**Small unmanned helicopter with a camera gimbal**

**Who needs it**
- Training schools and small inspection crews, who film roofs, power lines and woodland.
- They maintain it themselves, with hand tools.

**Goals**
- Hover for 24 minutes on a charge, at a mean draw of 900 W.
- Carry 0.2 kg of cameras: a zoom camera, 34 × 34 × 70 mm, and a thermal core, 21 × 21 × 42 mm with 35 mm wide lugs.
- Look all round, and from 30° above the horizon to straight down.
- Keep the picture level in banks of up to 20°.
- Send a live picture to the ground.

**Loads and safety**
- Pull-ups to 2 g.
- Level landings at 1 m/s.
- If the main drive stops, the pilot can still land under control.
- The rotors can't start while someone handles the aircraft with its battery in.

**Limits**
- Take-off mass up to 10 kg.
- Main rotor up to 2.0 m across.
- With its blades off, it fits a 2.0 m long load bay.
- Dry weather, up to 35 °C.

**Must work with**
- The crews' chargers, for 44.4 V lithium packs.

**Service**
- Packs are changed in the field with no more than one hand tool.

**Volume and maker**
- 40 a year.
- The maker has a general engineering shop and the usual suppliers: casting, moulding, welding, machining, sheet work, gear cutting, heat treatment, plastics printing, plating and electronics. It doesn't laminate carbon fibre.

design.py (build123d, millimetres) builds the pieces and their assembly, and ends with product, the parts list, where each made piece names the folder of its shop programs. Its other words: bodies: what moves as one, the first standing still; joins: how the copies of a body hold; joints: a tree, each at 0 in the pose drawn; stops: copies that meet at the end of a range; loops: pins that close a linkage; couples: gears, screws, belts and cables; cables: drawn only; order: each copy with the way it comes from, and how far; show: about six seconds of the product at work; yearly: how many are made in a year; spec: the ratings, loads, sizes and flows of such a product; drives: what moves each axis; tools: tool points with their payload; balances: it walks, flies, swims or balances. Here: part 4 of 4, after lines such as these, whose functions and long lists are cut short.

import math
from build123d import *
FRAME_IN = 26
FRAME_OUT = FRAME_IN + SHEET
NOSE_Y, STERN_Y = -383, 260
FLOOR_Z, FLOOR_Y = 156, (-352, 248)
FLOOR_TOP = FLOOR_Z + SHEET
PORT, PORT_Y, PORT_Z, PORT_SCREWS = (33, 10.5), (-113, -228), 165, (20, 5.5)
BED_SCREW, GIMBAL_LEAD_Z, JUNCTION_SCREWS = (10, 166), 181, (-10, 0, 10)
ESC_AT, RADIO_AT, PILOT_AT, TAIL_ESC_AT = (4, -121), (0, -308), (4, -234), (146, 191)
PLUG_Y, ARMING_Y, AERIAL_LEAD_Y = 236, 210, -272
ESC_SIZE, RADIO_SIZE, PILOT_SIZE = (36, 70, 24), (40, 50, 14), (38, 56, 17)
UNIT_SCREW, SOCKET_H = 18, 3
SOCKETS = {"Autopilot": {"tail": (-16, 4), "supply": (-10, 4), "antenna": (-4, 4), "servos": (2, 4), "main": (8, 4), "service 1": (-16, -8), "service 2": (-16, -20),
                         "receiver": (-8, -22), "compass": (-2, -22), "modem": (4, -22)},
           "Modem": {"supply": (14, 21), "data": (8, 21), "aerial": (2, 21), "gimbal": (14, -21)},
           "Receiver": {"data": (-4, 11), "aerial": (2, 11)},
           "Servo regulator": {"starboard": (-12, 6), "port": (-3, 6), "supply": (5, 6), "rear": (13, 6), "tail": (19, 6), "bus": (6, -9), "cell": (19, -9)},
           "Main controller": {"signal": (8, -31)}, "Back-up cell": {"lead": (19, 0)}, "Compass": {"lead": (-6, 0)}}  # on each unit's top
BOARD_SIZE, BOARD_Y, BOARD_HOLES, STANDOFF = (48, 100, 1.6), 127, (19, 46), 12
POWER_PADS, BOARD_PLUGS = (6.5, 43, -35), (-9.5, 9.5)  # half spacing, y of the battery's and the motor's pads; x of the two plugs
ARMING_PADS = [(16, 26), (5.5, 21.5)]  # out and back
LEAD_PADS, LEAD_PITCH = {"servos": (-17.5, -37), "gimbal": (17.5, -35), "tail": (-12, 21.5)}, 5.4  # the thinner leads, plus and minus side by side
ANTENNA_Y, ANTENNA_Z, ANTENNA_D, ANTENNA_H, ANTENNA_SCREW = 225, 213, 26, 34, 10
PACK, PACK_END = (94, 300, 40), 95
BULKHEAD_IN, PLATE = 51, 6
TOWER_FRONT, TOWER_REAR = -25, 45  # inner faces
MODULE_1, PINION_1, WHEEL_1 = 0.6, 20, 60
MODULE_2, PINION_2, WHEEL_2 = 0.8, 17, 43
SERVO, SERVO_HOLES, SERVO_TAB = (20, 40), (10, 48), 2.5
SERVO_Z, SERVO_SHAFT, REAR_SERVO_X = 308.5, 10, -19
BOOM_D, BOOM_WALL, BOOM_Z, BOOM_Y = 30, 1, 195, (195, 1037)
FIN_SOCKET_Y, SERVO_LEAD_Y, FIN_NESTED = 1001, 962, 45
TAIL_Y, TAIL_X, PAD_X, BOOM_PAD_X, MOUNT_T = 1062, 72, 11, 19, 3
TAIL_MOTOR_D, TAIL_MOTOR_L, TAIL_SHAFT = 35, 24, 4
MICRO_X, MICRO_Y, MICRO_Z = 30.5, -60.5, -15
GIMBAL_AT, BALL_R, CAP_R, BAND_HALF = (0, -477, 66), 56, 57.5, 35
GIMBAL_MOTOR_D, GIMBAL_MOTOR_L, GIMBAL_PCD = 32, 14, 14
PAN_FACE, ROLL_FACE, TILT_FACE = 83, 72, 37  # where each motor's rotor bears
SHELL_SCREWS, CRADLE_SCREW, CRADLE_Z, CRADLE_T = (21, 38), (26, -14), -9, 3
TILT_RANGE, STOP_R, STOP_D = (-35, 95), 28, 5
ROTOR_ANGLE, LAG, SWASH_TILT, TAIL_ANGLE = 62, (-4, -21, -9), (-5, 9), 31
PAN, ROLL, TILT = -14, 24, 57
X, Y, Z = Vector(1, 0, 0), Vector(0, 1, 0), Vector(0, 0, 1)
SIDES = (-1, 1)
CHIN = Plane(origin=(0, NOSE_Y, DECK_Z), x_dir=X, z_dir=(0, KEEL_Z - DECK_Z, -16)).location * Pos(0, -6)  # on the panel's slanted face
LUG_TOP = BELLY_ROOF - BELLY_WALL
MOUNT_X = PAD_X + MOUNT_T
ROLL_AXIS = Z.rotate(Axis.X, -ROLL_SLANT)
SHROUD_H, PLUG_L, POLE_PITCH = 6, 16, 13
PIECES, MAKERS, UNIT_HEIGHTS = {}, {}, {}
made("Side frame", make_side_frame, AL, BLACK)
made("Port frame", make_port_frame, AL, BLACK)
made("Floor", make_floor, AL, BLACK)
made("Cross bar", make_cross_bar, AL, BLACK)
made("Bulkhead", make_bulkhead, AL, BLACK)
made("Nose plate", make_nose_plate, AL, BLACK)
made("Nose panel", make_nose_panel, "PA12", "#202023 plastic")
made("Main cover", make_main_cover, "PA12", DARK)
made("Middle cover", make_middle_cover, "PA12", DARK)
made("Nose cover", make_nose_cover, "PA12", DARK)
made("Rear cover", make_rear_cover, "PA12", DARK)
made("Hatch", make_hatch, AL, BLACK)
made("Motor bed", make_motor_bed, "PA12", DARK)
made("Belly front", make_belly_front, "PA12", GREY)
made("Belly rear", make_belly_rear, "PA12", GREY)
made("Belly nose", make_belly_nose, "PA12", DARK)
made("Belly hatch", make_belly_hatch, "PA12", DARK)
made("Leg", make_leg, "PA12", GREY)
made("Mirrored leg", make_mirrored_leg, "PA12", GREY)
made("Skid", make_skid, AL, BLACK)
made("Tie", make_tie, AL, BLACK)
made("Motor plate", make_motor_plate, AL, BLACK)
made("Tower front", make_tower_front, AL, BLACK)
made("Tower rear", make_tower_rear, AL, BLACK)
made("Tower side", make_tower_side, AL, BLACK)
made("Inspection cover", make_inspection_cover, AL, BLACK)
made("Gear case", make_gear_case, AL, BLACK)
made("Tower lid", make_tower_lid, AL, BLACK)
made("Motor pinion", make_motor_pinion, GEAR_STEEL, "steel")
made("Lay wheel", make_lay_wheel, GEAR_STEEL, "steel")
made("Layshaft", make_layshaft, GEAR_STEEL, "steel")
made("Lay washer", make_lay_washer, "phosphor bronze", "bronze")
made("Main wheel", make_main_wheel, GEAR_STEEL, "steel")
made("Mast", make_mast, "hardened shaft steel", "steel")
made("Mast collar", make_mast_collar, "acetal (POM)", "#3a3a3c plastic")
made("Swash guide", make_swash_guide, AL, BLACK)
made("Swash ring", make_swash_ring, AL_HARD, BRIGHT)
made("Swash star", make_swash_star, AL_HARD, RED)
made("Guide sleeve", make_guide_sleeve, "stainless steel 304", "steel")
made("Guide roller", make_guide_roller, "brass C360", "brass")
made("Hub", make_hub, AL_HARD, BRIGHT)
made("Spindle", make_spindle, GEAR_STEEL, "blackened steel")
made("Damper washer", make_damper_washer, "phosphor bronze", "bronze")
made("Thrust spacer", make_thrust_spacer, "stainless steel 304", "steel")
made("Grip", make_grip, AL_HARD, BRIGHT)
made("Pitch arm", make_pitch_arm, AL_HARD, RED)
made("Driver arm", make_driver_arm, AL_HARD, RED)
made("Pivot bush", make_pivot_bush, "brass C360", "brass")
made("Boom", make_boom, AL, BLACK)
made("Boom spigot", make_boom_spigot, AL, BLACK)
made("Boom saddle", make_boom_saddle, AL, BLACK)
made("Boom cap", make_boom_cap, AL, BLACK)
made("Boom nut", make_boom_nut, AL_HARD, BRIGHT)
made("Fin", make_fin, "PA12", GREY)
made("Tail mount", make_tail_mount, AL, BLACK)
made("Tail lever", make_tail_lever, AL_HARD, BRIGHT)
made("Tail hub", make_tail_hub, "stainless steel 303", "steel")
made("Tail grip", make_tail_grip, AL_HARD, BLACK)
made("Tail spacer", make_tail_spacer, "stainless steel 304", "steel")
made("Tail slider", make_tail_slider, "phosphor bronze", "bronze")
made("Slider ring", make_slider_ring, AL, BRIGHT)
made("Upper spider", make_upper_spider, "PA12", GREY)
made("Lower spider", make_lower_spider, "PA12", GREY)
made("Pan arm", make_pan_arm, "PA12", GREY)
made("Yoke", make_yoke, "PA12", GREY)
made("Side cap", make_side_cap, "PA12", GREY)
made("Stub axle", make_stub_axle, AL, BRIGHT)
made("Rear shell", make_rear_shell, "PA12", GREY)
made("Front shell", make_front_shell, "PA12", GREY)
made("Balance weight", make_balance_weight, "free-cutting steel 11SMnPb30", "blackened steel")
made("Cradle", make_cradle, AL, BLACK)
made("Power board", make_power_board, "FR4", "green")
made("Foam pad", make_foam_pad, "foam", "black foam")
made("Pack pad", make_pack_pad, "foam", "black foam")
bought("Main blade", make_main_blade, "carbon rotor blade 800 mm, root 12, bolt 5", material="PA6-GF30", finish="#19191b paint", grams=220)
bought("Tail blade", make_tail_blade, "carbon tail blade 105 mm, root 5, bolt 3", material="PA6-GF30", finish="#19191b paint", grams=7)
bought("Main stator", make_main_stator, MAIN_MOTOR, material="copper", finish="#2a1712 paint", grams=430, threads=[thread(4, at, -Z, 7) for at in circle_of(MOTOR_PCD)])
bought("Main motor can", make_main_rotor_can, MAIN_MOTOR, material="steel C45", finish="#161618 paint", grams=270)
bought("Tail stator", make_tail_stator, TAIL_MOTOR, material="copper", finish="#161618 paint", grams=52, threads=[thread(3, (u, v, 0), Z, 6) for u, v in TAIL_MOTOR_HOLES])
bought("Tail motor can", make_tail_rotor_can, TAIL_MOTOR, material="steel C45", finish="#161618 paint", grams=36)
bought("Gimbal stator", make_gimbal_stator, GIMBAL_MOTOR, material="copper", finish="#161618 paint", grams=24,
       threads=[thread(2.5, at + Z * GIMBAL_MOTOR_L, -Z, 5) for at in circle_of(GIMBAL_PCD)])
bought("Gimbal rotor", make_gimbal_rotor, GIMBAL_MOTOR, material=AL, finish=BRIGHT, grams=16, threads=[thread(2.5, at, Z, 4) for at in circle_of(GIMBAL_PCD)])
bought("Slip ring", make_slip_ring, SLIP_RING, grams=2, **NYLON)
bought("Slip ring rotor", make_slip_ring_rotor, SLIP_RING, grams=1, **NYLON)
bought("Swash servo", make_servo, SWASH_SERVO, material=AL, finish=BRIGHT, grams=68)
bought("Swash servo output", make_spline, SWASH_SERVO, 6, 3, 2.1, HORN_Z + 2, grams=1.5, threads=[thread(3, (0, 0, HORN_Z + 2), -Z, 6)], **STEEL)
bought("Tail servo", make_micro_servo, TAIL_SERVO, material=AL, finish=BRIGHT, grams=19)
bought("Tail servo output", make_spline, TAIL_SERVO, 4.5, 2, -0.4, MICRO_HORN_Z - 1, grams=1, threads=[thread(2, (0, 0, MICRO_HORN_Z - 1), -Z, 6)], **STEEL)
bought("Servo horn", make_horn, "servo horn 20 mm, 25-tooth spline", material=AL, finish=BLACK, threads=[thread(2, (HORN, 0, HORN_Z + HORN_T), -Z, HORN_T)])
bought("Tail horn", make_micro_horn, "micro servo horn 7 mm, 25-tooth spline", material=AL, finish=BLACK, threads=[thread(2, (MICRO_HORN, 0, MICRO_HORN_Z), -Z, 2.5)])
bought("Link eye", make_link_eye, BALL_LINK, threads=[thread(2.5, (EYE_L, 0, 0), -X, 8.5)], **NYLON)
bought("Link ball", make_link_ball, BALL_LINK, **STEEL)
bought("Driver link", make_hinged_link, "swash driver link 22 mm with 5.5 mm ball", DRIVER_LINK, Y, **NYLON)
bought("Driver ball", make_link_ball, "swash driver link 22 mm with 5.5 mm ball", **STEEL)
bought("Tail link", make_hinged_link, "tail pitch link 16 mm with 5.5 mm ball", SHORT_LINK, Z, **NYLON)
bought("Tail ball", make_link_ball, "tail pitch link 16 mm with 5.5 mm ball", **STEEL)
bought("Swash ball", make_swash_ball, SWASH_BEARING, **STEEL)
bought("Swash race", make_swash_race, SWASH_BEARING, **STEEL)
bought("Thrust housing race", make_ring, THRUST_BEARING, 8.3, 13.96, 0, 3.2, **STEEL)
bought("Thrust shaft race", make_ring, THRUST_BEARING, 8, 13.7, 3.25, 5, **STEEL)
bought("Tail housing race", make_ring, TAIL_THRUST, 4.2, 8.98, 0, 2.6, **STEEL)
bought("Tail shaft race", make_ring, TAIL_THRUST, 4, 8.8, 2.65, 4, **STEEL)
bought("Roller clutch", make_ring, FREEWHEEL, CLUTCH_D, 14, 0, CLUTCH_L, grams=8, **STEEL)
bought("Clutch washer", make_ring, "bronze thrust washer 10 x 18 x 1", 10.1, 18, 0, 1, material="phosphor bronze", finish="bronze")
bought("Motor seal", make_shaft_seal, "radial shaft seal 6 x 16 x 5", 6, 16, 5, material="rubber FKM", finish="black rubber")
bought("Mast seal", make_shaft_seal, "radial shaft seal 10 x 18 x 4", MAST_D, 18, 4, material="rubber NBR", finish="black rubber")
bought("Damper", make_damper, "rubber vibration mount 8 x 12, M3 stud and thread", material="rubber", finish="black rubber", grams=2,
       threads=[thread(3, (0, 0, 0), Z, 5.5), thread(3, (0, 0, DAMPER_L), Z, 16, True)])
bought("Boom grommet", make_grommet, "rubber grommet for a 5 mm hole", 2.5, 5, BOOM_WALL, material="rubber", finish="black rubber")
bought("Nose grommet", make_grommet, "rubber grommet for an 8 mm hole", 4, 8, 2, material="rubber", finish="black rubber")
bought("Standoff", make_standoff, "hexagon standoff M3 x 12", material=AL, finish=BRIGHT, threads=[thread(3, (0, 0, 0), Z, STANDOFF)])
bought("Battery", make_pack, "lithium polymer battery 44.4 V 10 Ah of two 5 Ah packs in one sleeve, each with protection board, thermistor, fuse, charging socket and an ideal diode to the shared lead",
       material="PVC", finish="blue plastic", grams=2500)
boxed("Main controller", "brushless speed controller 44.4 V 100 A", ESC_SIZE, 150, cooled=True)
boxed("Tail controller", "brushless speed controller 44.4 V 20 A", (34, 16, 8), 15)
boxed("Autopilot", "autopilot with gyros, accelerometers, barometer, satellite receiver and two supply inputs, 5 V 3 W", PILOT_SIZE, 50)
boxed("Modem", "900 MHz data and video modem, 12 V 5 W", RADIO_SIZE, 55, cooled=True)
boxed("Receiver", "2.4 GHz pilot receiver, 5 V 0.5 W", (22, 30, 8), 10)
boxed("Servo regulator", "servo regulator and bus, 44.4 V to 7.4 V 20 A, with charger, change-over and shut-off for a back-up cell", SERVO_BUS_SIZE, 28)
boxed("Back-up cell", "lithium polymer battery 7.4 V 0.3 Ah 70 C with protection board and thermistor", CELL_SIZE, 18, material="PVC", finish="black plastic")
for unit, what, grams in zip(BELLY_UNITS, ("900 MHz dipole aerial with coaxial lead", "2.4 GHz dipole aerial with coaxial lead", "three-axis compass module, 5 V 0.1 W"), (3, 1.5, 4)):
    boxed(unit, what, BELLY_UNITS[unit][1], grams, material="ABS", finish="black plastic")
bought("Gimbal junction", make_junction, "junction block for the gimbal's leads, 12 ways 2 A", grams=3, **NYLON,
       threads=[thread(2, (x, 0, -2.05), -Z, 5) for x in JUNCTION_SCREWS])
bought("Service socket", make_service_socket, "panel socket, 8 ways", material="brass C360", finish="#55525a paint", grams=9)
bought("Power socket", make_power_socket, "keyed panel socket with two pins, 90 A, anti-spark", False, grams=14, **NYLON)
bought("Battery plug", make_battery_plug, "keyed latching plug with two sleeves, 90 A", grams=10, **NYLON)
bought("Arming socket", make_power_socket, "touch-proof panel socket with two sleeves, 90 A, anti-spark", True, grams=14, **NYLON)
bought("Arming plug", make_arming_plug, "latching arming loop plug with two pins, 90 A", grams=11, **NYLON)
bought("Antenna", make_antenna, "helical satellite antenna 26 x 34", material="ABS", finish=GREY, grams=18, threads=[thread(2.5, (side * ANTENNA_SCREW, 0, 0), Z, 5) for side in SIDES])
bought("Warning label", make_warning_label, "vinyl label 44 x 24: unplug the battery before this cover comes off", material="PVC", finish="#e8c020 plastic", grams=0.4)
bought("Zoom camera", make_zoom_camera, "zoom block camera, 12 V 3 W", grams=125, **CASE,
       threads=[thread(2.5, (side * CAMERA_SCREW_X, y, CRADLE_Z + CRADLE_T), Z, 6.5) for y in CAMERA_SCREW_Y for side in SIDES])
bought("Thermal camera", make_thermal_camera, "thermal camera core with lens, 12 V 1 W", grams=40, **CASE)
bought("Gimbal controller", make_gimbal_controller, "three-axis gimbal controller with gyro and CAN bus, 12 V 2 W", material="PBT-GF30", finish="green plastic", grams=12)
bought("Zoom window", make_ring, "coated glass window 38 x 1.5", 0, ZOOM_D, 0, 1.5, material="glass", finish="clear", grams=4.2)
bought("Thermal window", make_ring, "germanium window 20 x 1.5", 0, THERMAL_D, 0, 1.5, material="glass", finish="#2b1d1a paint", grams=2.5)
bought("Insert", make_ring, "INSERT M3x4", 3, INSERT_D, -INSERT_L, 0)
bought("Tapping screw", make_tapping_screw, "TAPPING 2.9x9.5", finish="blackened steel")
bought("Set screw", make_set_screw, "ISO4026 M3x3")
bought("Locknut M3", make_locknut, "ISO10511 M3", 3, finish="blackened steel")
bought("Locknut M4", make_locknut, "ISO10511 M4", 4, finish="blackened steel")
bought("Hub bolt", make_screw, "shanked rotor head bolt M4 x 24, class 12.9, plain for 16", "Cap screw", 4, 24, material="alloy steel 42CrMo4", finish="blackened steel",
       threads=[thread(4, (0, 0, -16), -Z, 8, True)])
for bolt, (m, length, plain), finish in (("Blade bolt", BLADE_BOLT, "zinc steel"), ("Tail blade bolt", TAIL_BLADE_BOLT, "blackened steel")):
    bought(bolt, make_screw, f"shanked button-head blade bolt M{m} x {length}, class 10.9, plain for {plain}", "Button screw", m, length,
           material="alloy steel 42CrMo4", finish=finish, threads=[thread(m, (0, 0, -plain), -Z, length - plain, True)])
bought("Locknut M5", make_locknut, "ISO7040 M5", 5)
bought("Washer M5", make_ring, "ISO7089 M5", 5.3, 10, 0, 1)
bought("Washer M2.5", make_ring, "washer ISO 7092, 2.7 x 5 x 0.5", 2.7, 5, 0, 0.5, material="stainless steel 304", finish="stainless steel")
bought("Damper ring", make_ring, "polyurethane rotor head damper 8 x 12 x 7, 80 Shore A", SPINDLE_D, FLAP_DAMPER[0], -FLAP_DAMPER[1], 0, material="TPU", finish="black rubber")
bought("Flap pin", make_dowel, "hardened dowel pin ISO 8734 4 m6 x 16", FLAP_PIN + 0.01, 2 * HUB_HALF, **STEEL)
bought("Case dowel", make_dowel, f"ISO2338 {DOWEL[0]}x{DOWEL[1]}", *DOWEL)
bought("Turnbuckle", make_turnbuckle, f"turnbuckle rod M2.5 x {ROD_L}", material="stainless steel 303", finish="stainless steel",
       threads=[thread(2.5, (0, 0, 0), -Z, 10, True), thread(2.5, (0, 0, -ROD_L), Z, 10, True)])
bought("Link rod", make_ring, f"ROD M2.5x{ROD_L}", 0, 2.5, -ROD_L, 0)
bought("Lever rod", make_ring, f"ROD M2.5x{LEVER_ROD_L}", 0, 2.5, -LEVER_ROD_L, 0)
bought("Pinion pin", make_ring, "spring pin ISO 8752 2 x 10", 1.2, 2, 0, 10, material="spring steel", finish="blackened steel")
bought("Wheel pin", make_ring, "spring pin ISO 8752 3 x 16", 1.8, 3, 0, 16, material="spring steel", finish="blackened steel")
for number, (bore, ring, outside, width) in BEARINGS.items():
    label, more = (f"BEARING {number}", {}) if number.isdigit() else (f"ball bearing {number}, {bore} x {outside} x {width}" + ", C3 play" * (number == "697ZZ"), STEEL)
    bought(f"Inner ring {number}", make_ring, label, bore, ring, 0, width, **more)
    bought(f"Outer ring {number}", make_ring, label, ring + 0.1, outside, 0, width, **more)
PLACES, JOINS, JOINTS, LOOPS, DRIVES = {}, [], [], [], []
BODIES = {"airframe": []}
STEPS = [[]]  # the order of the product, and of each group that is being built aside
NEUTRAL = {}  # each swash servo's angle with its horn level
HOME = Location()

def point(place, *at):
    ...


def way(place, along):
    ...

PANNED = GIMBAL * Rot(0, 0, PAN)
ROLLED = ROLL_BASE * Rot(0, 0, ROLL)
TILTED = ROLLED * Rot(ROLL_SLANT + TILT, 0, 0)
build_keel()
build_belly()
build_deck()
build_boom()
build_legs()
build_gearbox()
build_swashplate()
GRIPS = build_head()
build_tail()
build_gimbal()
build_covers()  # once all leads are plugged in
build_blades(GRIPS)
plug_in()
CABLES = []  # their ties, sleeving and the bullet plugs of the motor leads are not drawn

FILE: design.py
def cable(d, start, *points, end, body="airframe", place=HOME, finish="black rubber"):
    """A lead that leaves its first point along start and reaches its last along end; (body, place, point) lies on another body."""
    spots = [(p[0], point(p[1], p[2])) if isinstance(tuple(p)[0], str) else (body, point(place, p)) for p in points]
    legs = [b - a for (_, a), (_, b) in zip(spots, spots[1:])]
    ways = [way(place, Vector(start)), *[a + b for a, b in zip(legs, legs[1:])], way(place, Vector(end))]
    CABLES.append({"d": d, "finish": finish, "through": [[on, list(at), list(along.normalized())] for (on, at), along in zip(spots, ways)]})


def flex(start, *points, end, body="airframe", place=HOME):
    """Two flat flex strips side by side, one out and one back."""
    for shift in (Vector(side * 0.4, side * 0.4, 0) for side in SIDES):
        cable(1, start, *[(*p[:2], Vector(p[2]) + shift) if isinstance(tuple(p)[0], str) else Vector(p) + shift for p in points], end=end, body=body, place=place)


def under_motor(x, z, sense=-1):
    """A lane through both bulkheads, forward or aft."""
    return [(x, -sense * y, z) for y in (BULKHEAD_IN + PLATE + 2, BULKHEAD_IN - 2, 2 - BULKHEAD_IN, -BULKHEAD_IN - PLATE - 2)]


def over_controller(x, z=186, sense=-1):
    return [(x, ESC_AT[1] - sense * y, z) for y in (ESC_SIZE[1] / 2 - 2, -ESC_SIZE[1] / 2)]


def socket(unit, lead, toward):
    """The first points of a lead: the top of its plug, and the end of its bend toward that side."""
    top = PLACES[unit][0].position + Vector(*SOCKETS[unit][lead], UNIT_HEIGHTS[unit] + SOCKET_H)
    return [top, top + toward * 13 + Z * 5.5]

def pad(lead):
    """Under the power board, at the pads of a thin lead."""
    x, y = LEAD_PADS[lead]
    return Vector(x, BOARD_Y + y, FLOOR_TOP + STANDOFF - 1.2)


def build_cables():
    half, battery_pads, motor_pads = POWER_PADS
    under_board, plug_z, plug_y = FLOOR_TOP + STANDOFF - 2, FLOOR_TOP + STANDOFF + 3.8, BOARD_Y - BOARD_SIZE[1] / 2
    esc_aft, socket_x, tail_esc = ESC_AT[1] + ESC_SIZE[1] / 2, FRAME_OUT - 10, TAIL_ESC_AT[0] - 17
    down_fore, down_aft = -Y - Z, Y - Z
    # battery, arming plug, board and main controller
    cable(7, Y, (-30, PACK_END, 115), (-30, 132, 114), (-26, 170, 103), (-17, 206, 97), (-11, 231, 103), (-4, 241, 121), (0, PLUG_Y, FLOOR_Z - PLUG_L),
          end=(0.2, -0.4, 1), finish="#2e2e30 rubber")
    for side, (x, y) in zip(SIDES, ARMING_PADS):
        cable(4, (-1, -0.5, 0), (socket_x, ARMING_Y + side * half, PORT_Z), (7 - 4 * side, 192, 172), (7 - 4 * side, 176, 177), (x, BOARD_Y + y, plug_z), end=(0, -1, -0.4),
              finish="red rubber")
    for side, colour in zip(SIDES, ("black rubber", "red rubber")):
        cable(4, -Y, (side * half, PLUG_Y - 5, 162), (side * half, 195, 162), (side * half, BOARD_Y + battery_pads, under_board), end=(0, -1, 0.4), finish=colour)
        cable(4, (0, -1, -0.2), (side * half, BOARD_Y + motor_pads, under_board), *under_motor(side * 5, 164), (side * 5, esc_aft, 164), end=-Y, finish=colour)
    for x in (-4, 0, 4):  # the main motor's phases
        cable(3.5, -Y, (x, -42, 233.5), (x, -53, 232), (x, -62.5, 221), (x, -64.5, 204), (x, -72, 188), (x, esc_aft, 179), end=(0, -1, -0.3))
    # avionics
    cable(2.5, -Y, (BOARD_PLUGS[0], plug_y, plug_z), *under_motor(-9.5, 172), *over_controller(-7), *socket("Autopilot", "supply", Y)[::-1], end=down_fore)
    cable(2.5, -Y, (BOARD_PLUGS[1], plug_y, plug_z), *under_motor(9.5, 172), (17, -88, 184), (23.5, -150, 186), (23.5, -235, 186), *socket("Modem", "supply", Y)[::-1],
          end=down_fore)
    for first, second in ((("Main controller", "signal"), ("Autopilot", "main")), (("Servo regulator", "bus"), ("Autopilot", "servos")),
                          (("Autopilot", "receiver"), ("Receiver", "data"))):
        cable(2.5, -down_aft, *socket(*first, -Y), *socket(*second, Y)[::-1], end=down_fore)
    cable(2.5, -down_aft, socket("Autopilot", "modem", -Y)[0], socket("Modem", "data", Y)[0], end=down_fore)
    cable(2.5, -down_aft, *socket("Servo regulator", "cell", -Y), (19, -318, 183), socket("Back-up cell", "lead", Y)[0], end=down_fore)
    cable(2.5, -Y, (-socket_x - 3, PORT_Y[0] - 16, PORT_Z), (-21, -150, 175), (-21, -172, 185), (-21, -215, 186.5), *socket("Autopilot", "service 1", Y - X / 3)[::-1], end=down_fore)
    cable(2.5, Z, (-socket_x - 5, PORT_Y[1], PORT_Z + 5), (-21, -239, 186), socket("Autopilot", "service 2", Y)[0], end=down_fore)
    cable(1.8, (0.5, -0.8, -1), (8, ANTENNA_Y - 6, ANTENNA_Z), (13.4, 212, 204.8), (17.5, 208, 203.3), (25, 201, 203), (29, 191, 203), (22, 177, 202),
          (11, 162, 199), (6, 140, 191), (3, 110, 189), (-4, 80, 181),
          *under_motor(-4.5, 172.5), (-7, -75, 174), (-3, -88, 184), (1, -120, 184), (1, -156, 185), *socket("Autopilot", "antenna", Y)[::-1], end=down_fore)
    # aerials and compass, down through the floor
    for unit, lead, target, d, x, y in (("Modem", "aerial", "Modem aerial", 1.2, 0.7, -1), ("Receiver", "aerial", "Receiver aerial", 1.2, -0.7, -1),
                                        ("Autopilot", "compass", "Compass", 2, 0, 0.7)):
        top = socket(unit, lead, Y)[0]
        foot = socket(target, "lead", Y)[0] if target in SOCKETS else PLACES[target][0].position + Z * UNIT_HEIGHTS[target]
        crest = Vector((top.X + x) / 2, (top.Y + AERIAL_LEAD_Y + y) / 2, top.Z + abs(top.Y - AERIAL_LEAD_Y - y) / 2)
        cable(d, Z, top, crest, *[(x, AERIAL_LEAD_Y + y, z) for z in (top.Z, FLOOR_TOP + 4, LUG_TOP - 2, LUG_TOP - 8)], foot, end=-Z)
    # servos
    cable(2.5, (1, 0, -0.6), pad("servos"), (-4, 80, 160.5), *under_motor(0, 164), (6, -74, 171), (8.5, -88, 185.5), (5, -140, 186),
          *socket("Servo regulator", "supply", Y)[::-1], end=down_fore)
    top, foot, front = SERVO_Z + SERVO[1] / 2, SERVO_Z - SERVO[1] / 2, TOWER_FRONT - PLATE
    cable(4, (-0.2, -1, 0.9), (-12, front - 9, top), (-18.5, -56, top + 3.5), (-24.5, -65, 313), (-24, -63, 265), (-15, -63.5, 221), (-13, -64.5, 203), (-12, -80, 189.5),
          (-11.5, -120, 187), *socket("Servo regulator", "starboard", Y)[::-1], end=down_fore, finish="#2e2e30 rubber")
    cable(4, (0, -0.8, 1), (12, front - 9, top), (13, -56, top + 5), (13, -76, 320), (12, -89, 296), (8, -84, 269), (0, -73, 241), (-8, -64.5, 221),
          (-8, -64.5, 203), (-4, -82, 189.5), (-2.5, -120, 187), *socket("Servo regulator", "port", Y)[::-1], end=down_fore, finish="#2e2e30 rubber")
    cable(2.5, -Z, (-12, 66, foot), (-3, 64, 268), (13, 63.5, 243), (16, 64, 215), (16, 65, 204), (14.5, 70, 184), (13.3, 67, 175.5), *under_motor(13, 172),
          *over_controller(16), *socket("Servo regulator", "rear", Y)[::-1], end=down_fore)
    # tail
    cable(3, X + Z, pad("tail") + Z * 4, (FRAME_IN - 8, 138, TAIL_ESC_AT[1]), end=X)
    cable(2, -down_fore, *socket("Autopilot", "tail", Y), (-16, -190, 186), (-16, -156, 186), (-16, -88, 184), *under_motor(-13, 172, 1), (-9, 76, 181), (6, 98, 184),
          (19, 116, 185), (22, tail_esc, 185), end=Y)
    cable(3, -X, (FRAME_IN - 8, 157, TAIL_ESC_AT[1]), (4, 167, 193), (0, 187, BOOM_Z - 2), (0, 212, BOOM_Z - 2), (0, 1020, BOOM_Z),
          *[(x, TAIL_Y + y, BOOM_Z) for x, y in ((0, -20), (1, -5), (5, 15), (9, 35), (13, 50), (22, 57), (31, 51), (30, 39), (22, 27.5), (MOUNT_X + 2.3, TAIL_MOTOR_D / 2 - 1))],
          end=(-0.3, -1, 0))
    cable(2, -down_fore, *socket("Servo regulator", "tail", Y), *over_controller(19.5, 187, 1), *under_motor(4.5, 172.5, 1), (-2, 80, 184), (-8, 112, 189.5), (-6, 160, 194),
          (-2, 187, BOOM_Z + 3), (-2, 212, BOOM_Z + 3), (-3, SERVO_LEAD_Y - 40, BOOM_Z + 5), (-3, SERVO_LEAD_Y - 16, BOOM_Z + 4), (3, SERVO_LEAD_Y - 3, BOOM_Z + 1),
          (11, SERVO_LEAD_Y, BOOM_Z), (19, SERVO_LEAD_Y, BOOM_Z), (29, SERVO_LEAD_Y + 8, BOOM_Z), (MICRO_X, TAIL_Y + MICRO_Y - 11.5, BOOM_Z), end=Y)
    # gimbal: supply and data meet at the junction; from there a lead to the slip ring, then thin flex through the hollow shafts
    pan_y, ring_top, base = GIMBAL_AT[1], GIMBAL_AT[2] + PAN_FACE + GIMBAL_MOTOR_L + 6, ROLL_FACE + GIMBAL_MOTOR_L
    supply, _, data = [point(CHIN, x, 0, -8) for x in JUNCTION_SCREWS]
    cable(3, (-1, -0.5, -0.1), pad("gimbal"), (3, 78, 168.2), *under_motor(0, 168.5), (-12, -75, 170), (-22.5, -100, 183), (-23.5, -150, 189.5), (-23.5, -250, 189.5),
          (-18, -345, 180), supply, end=down_fore)
    cable(2.5, -down_aft, *socket("Modem", "gimbal", -Y), data, end=down_fore)
    cable(3, Y, point(CHIN, 5, -2, -8), (5, -364, 166), (3, -355, 173), (0, -363, GIMBAL_LEAD_Z), *[(0, y, GIMBAL_LEAD_Z) for y in (NOSE_Y + 6, NOSE_Y - 10, pan_y + 18)],
          (0, pan_y + 6, 177), (0, pan_y + 1, ring_top), end=(0, -0.3, -1))
    flex(Z, (0, pan_y - 1.5, ring_top), (0, pan_y - 7, ring_top + 5.5), (0, pan_y - 13, ring_top), (0, pan_y - 13, ring_top - 6), end=-Z)
    arm = [(0, 0, PAN_FACE + 1), (0, 1, 79), (0, 7, 76.5), (0, 42, 78.5), (0, 49, 78.5)]
    flex(-Z, *arm, (8, 58, 75), ROLL_AXIS * (base + 5) + X * 13, ROLL_AXIS * base + X * 13, end=-ROLL_AXIS, body="pan", place=PANNED)

    def rolled(*points):
        return [("roll", ROLLED, p) for p in points]

    def tilted(*points):
        return [("tilt", TILTED, p) for p in points]

    stub = TILT_FACE + GIMBAL_MOTOR_L
    flex(-Z, *arm, (0, 58, 75.5), ROLL_AXIS * (base + 5), ROLL_AXIS * (base - 4),
          *rolled((0, 0, 70), (1.5, 0, 65.5), (7, 0, 64), (32, 0, 64), (37.5, 0, 62.5), (39.3, 0, 56), (40, 0, 38), (45, 0, 26), (stub + 1.3, 0, 13), (stub + 2, 0, 4), (stub - 2, 0, 0), (TILT_FACE, 0, 0)),
          *tilted((29, 1, 0), (24, 10, -5), (22, 14, -13), (16, 14, -15), (10.5, 14, CRADLE_Z - 5)), end=(-1, 0, 0), body="pan", place=PANNED)
    flex(-X, (-10.5, 14, CRADLE_Z - 5), (-16, 14, -15), (-22, 14, -13), (-24, 10, -5), (-29, 1, 0), (-TILT_FACE, 0, 0),
          *rolled((2 - stub, 0, 0), (-stub - 2.2, 0, 4), (-stub - 2, 0, 9), (-stub, 0, 12)), end=way(TILTED.inverse() * ROLLED, X + Z), body="tilt", place=TILTED)
    cable(1.5, Y, (-8, 26, 4), (-8, 33, -5), (-8, 25, CRADLE_Z - 5), end=-Y, body="tilt", place=TILTED)
    cable(1.5, Y, (0, -2, CRADLE_Z - 5), (0, 2, CRADLE_Z - 5), end=Y, body="tilt", place=TILTED)


build_cables()


def flight(seconds, turns, collective=0, roll=0, pitch=0, yaw=0, look=(0, 0, 0)):
    mix = {"port servo": roll - pitch / 2, "starboard servo": -roll - pitch / 2, "rear servo": pitch}
    return {"seconds": seconds, "steady": True, "move": {
        "main rotor": 360 * turns, "tail rotor": 720 * turns, "tail servo": yaw, **{name: NEUTRAL[name] + collective + share for name, share in mix.items()},
        **{f"lag {k}": -lag for k, lag in enumerate(LAG, 1)}, "pan": look[0] - PAN, "roll": look[1] - ROLL, "tilt": look[2] - TILT}}


def placed(name):
    piece = MAKERS[name]()
    return [place * piece for place in PLACES[name]]


if __name__ == "__main__":
    assembly = Compound(children=[
        *placed("Side frame"),  # Side frame
        *placed("Port frame"),  # Port frame
        *placed("Floor"),  # Floor
        *placed("Cross bar"),  # Cross bar
        *placed("Bulkhead"),  # Bulkhead
        *placed("Nose plate"),  # Nose plate
        *placed("Nose panel"),  # Nose panel
        *placed("Main cover"),  # Main cover
        *placed("Middle cover"),  # Middle cover
        *placed("Nose cover"),  # Nose cover
        *placed("Rear cover"),  # Rear cover
        *placed("Hatch"),  # Hatch
        *placed("Motor bed"),  # Motor bed
        *placed("Belly front"),  # Belly front
        *placed("Belly rear"),  # Belly rear
        *placed("Belly nose"),  # Belly nose
        *placed("Belly hatch"),  # Belly hatch
        *placed("Leg"),  # Leg
        *placed("Mirrored leg"),  # Mirrored leg
        *placed("Skid"),  # Skid
        *placed("Tie"),  # Tie
        *placed("Motor plate"),  # Motor plate
        *placed("Tower front"),  # Tower front
        *placed("Tower rear"),  # Tower rear
        *placed("Tower side"),  # Tower side
        *placed("Inspection cover"),  # Inspection cover
        *placed("Gear case"),  # Gear case
        *placed("Tower lid"),  # Tower lid
        *placed("Motor pinion"),  # Motor pinion
        *placed("Lay wheel"),  # Lay wheel
        *placed("Layshaft"),  # Layshaft
        *placed("Lay washer"),  # Lay washer
        *placed("Main wheel"),  # Main wheel
        *placed("Mast"),  # Mast
        *placed("Mast collar"),  # Mast collar
        *placed("Swash guide"),  # Swash guide
        *placed("Swash ring"),  # Swash ring
        *placed("Swash star"),  # Swash star
        *placed("Guide sleeve"),  # Guide sleeve
        *placed("Guide roller"),  # Guide roller
        *placed("Hub"),  # Hub
        *placed("Spindle"),  # Spindle
        *placed("Damper washer"),  # Damper washer
        *placed("Thrust spacer"),  # Thrust spacer
        *placed("Grip"),  # Grip
        *placed("Pitch arm"),  # Pitch arm
        *placed("Driver arm"),  # Driver arm
        *placed("Pivot bush"),  # Pivot bush
        *placed("Boom"),  # Boom
        *placed("Boom spigot"),  # Boom spigot
        *placed("Boom saddle"),  # Boom saddle
        *placed("Boom cap"),  # Boom cap
        *placed("Boom nut"),  # Boom nut
        *placed("Fin"),  # Fin
        *placed("Tail mount"),  # Tail mount
        *placed("Tail lever"),  # Tail lever
        *placed("Tail hub"),  # Tail hub
        *placed("Tail grip"),  # Tail grip
        *placed("Tail spacer"),  # Tail spacer
        *placed("Tail slider"),  # Tail slider
        *placed("Slider ring"),  # Slider ring
        *placed("Upper spider"),  # Upper spider
        *placed("Lower spider"),  # Lower spider
        *placed("Pan arm"),  # Pan arm
        *placed("Yoke"),  # Yoke
        *placed("Side cap"),  # Side cap
        *placed("Stub axle"),  # Stub axle
        *placed("Rear shell"),  # Rear shell
        *placed("Front shell"),  # Front shell
        *placed("Balance weight"),  # Balance weight
        *placed("Cradle"),  # Cradle
        *placed("Power board"),  # Power board
        *placed("Foam pad"),  # Foam pad
        *placed("Pack pad"),  # Pack pad
        *placed("Main blade"),  # Main blade
        *placed("Tail blade"),  # Tail blade
        *placed("Main stator"),  # Main stator
        *placed("Main motor can"),  # Main motor can
        *placed("Tail stator"),  # Tail stator
        *placed("Tail motor can"),  # Tail motor can
        *placed("Gimbal stator"),  # Gimbal stator
        *placed("Gimbal rotor"),  # Gimbal rotor
        *placed("Slip ring"),  # Slip ring
        *placed("Slip ring rotor"),  # Slip ring rotor
        *placed("Swash servo"),  # Swash servo
        *placed("Swash servo output"),  # Swash servo output
        *placed("Tail servo"),  # Tail servo
        *placed("Tail servo output"),  # Tail servo output
        *placed("Servo horn"),  # Servo horn
        *placed("Tail horn"),  # Tail horn
        *placed("Link eye"),  # Link eye
        *placed("Link ball"),  # Link ball
        *placed("Driver link"),  # Driver link
        *placed("Driver ball"),  # Driver ball
        *placed("Tail link"),  # Tail link
        *placed("Tail ball"),  # Tail ball
        *placed("Swash ball"),  # Swash ball
        *placed("Swash race"),  # Swash race
        *placed("Thrust housing race"),  # Thrust housing race
        *placed("Thrust shaft race"),  # Thrust shaft race
        *placed("Tail housing race"),  # Tail housing race
        *placed("Tail shaft race"),  # Tail shaft race
        *placed("Roller clutch"),  # Roller clutch
        *placed("Clutch washer"),  # Clutch washer
        *placed("Motor seal"),  # Motor seal
        *placed("Mast seal"),  # Mast seal
        *placed("Damper"),  # Damper
        *placed("Boom grommet"),  # Boom grommet
        *placed("Nose grommet"),  # Nose grommet
        *placed("Standoff"),  # Standoff
        *placed("Battery"),  # Battery
        *placed("Main controller"),  # Main controller
        *placed("Tail controller"),  # Tail controller
        *placed("Autopilot"),  # Autopilot
        *placed("Modem"),  # Modem
        *placed("Receiver"),  # Receiver
        *placed("Servo regulator"),  # Servo regulator
        *placed("Back-up cell"),  # Back-up cell
        *placed("Modem aerial"),  # Modem aerial
        *placed("Receiver aerial"),  # Receiver aerial
        *placed("Compass"),  # Compass
        *placed("Gimbal junction"),  # Gimbal junction
        *placed("Service socket"),  # Service socket
        *placed("Power socket"),  # Power socket
        *placed("Battery plug"),  # Battery plug
        *placed("Arming socket"),  # Arming socket
        *placed("Arming plug"),  # Arming plug
        *placed("Antenna"),  # Antenna
        *placed("Warning label"),  # Warning label
        *placed("Zoom camera"),  # Zoom camera
        *placed("Thermal camera"),  # Thermal camera
        *placed("Gimbal controller"),  # Gimbal controller
        *placed("Zoom window"),  # Zoom window
        *placed("Thermal window"),  # Thermal window
        *placed("Insert"),  # Insert
        *placed("Tapping screw"),  # Tapping screw
        *placed("Set screw"),  # Set screw
        *placed("Locknut M3"),  # Locknut M3
        *placed("Locknut M4"),  # Locknut M4
        *placed("Hub bolt"),  # Hub bolt
        *placed("Blade bolt"),  # Blade bolt
        *placed("Tail blade bolt"),  # Tail blade bolt
        *placed("Locknut M5"),  # Locknut M5
        *placed("Washer M5"),  # Washer M5
        *placed("Washer M2.5"),  # Washer M2.5
        *placed("Damper ring"),  # Damper ring
        *placed("Flap pin"),  # Flap pin
        *placed("Case dowel"),  # Case dowel
        *placed("Turnbuckle"),  # Turnbuckle
        *placed("Link rod"),  # Link rod
        *placed("Lever rod"),  # Lever rod
        *placed("Pinion pin"),  # Pinion pin
        *placed("Wheel pin"),  # Wheel pin
        *placed("Inner ring 697ZZ"),  # Inner ring 697ZZ
        *placed("Outer ring 697ZZ"),  # Outer ring 697ZZ
        *placed("Inner ring 6800"),  # Inner ring 6800
        *placed("Outer ring 6800"),  # Outer ring 6800
        *placed("Inner ring 6900"),  # Inner ring 6900
        *placed("Outer ring 6900"),  # Outer ring 6900
        *placed("Inner ring 6804"),  # Inner ring 6804
        *placed("Outer ring 6804"),  # Outer ring 6804
        *placed("Inner ring 684"),  # Inner ring 684
        *placed("Outer ring 684"),  # Outer ring 684
        *placed("Inner ring 686"),  # Inner ring 686
        *placed("Outer ring 686"),  # Outer ring 686
        *placed("Inner ring MR148"),  # Inner ring MR148
        *placed("Outer ring MR148"),  # Outer ring MR148
        *placed("Button screw M3x8"),  # Button screw M3x8
        *placed("Button screw M3x6"),  # Button screw M3x6
        *placed("Bright cap screw M2x4"),  # Bright cap screw M2x4
        *placed("Bright cap screw M2x6"),  # Bright cap screw M2x6
        *placed("Cap screw M3x20"),  # Cap screw M3x20
        *placed("Button screw M3x12"),  # Button screw M3x12
        *placed("Cap screw M3x10"),  # Cap screw M3x10
        *placed("Countersunk screw M4x12"),  # Countersunk screw M4x12
        *placed("Cap screw M3x50"),  # Cap screw M3x50
        *placed("Bright button screw M3x8"),  # Bright button screw M3x8
        *placed("Button screw M3x10"),  # Button screw M3x10
        *placed("Bright cap screw M3x8"),  # Bright cap screw M3x8
        *placed("Bright cap screw M2x10"),  # Bright cap screw M2x10
        *placed("Bright cap screw M2x12"),  # Bright cap screw M2x12
        *placed("Bright cap screw M2x35"),  # Bright cap screw M2x35
        *placed("Cap screw M5x10"),  # Cap screw M5x10
        *placed("Cap screw M2x8"),  # Cap screw M2x8
        *placed("Cap screw M2.5x8"),  # Cap screw M2.5x8
        *placed("Countersunk screw M3x8"),  # Countersunk screw M3x8
        *placed("Button screw M3x14"),  # Button screw M3x14
        *placed("Cap screw M2x5"),  # Cap screw M2x5
        *placed("Cap screw M2.5x6"),  # Cap screw M2.5x6
        *placed("Button screw M2.5x6"),  # Button screw M2.5x6
        *placed("Button screw M2.5x8"),  # Button screw M2.5x8
        *placed("Button screw M3x16"),  # Button screw M3x16
        *placed("Button screw M2.5x10"),  # Button screw M2.5x10
        *placed("Cap screw M3x8"),  # Cap screw M3x8
        *placed("Cap screw M5x14"),  # Cap screw M5x14
    ])

product = {
    "name": "Unmanned helicopter with camera gimbal",
    "yearly": 40,
    "pieces": PIECES,
    "bodies": BODIES,
    "joins": JOINS,
    "joints": JOINTS,
    "stops": [{"joint": "tilt", "at": limit - TILT, "between": ["Rear shell-1", "Side cap-2"]} for limit in TILT_RANGE],
    "loops": LOOPS,
    "couples": [{"follows": "layshaft", "drive": "main rotor", "ratio": -WHEEL_2 / PINION_2, "between": ["Layshaft-1", "Main wheel-1"]},
                {"follows": "motor", "drive": "layshaft", "ratio": -WHEEL_1 / PINION_1, "between": ["Motor pinion-1", "Lay wheel-1"]}],
    "drives": DRIVES,
    "tools": [{"on": "Cradle-1", "at": list(GIMBAL_AT), "payload_kg": 0.2}],
    "balances": True,
    # 44.4 V, 25 A in hover and 50 A peak: two fused packs joined through diodes, battery plug, the board's shunt, arming plug (which cuts both rotor drives),
    #   main controller, and behind a 15 A fuse the tail controller.
    # The four rails below branch off ahead of the arming plug, each behind a fuse of its own on the board.
    # 7.4 V, 20 A (19 A with all four servos stalled): servo regulator, or the back-up cell if that fails; a lead to each servo.
    #   The regulator keeps that cell charged, and shuts it off when the pack is unplugged with the autopilot disarmed.
    # 5 V, 1 A: board to autopilot (with the current and voltage signals), and on to receiver, compass and antenna. The servo bus is its second supply.
    #   Its lead has a six-way JST GH plug at the board (Pixhawk power port), the modem's a four-way one.
    # 12 V, 1 A: board to modem. Modem and receiver each have a coaxial lead to their aerial in the belly box.
    # 12 V, 5 A (2.5 A rated, 4.8 A peak): synchronous converter on the board to junction, and by three ways a pole of the slip ring to the gimbal controller and both cameras.
    # Main motor: three phases from the main controller. Tail motor: from the tail controller, through the boom. Both run without sensors.
    # Pan, roll and tilt motors: each has its driver on its encoder's board, and takes 12 V and the gimbal controller's CAN bus through the hollow shafts.
    # The slip ring's 12 ways: six for the supply, two for that bus to the pan motor, four for data and video to the modem.
    "cables": CABLES,
    "order": STEPS[0],
    "show": [flight(1, 0), flight(1.6, 0.3, 20, yaw=45, look=(-60, 0, 10)), flight(1.7, 0.65, 13, 0, 22, -28, (-60, 15, 80)), flight(1.7, 1, -10, 19, look=(60, -15, -10))],
    "spec": {"grams": 8600,
             "volts": 44.4, "watts": 900, "run_hours": 0.4,
             "loads": [{"on": "Hub-1", "newtons": 196, "way": [0, 0, 1]}, {"joint": "main rotor", "newton_metres": 12}]},  # a 2 g pull-up, and peak torque
}
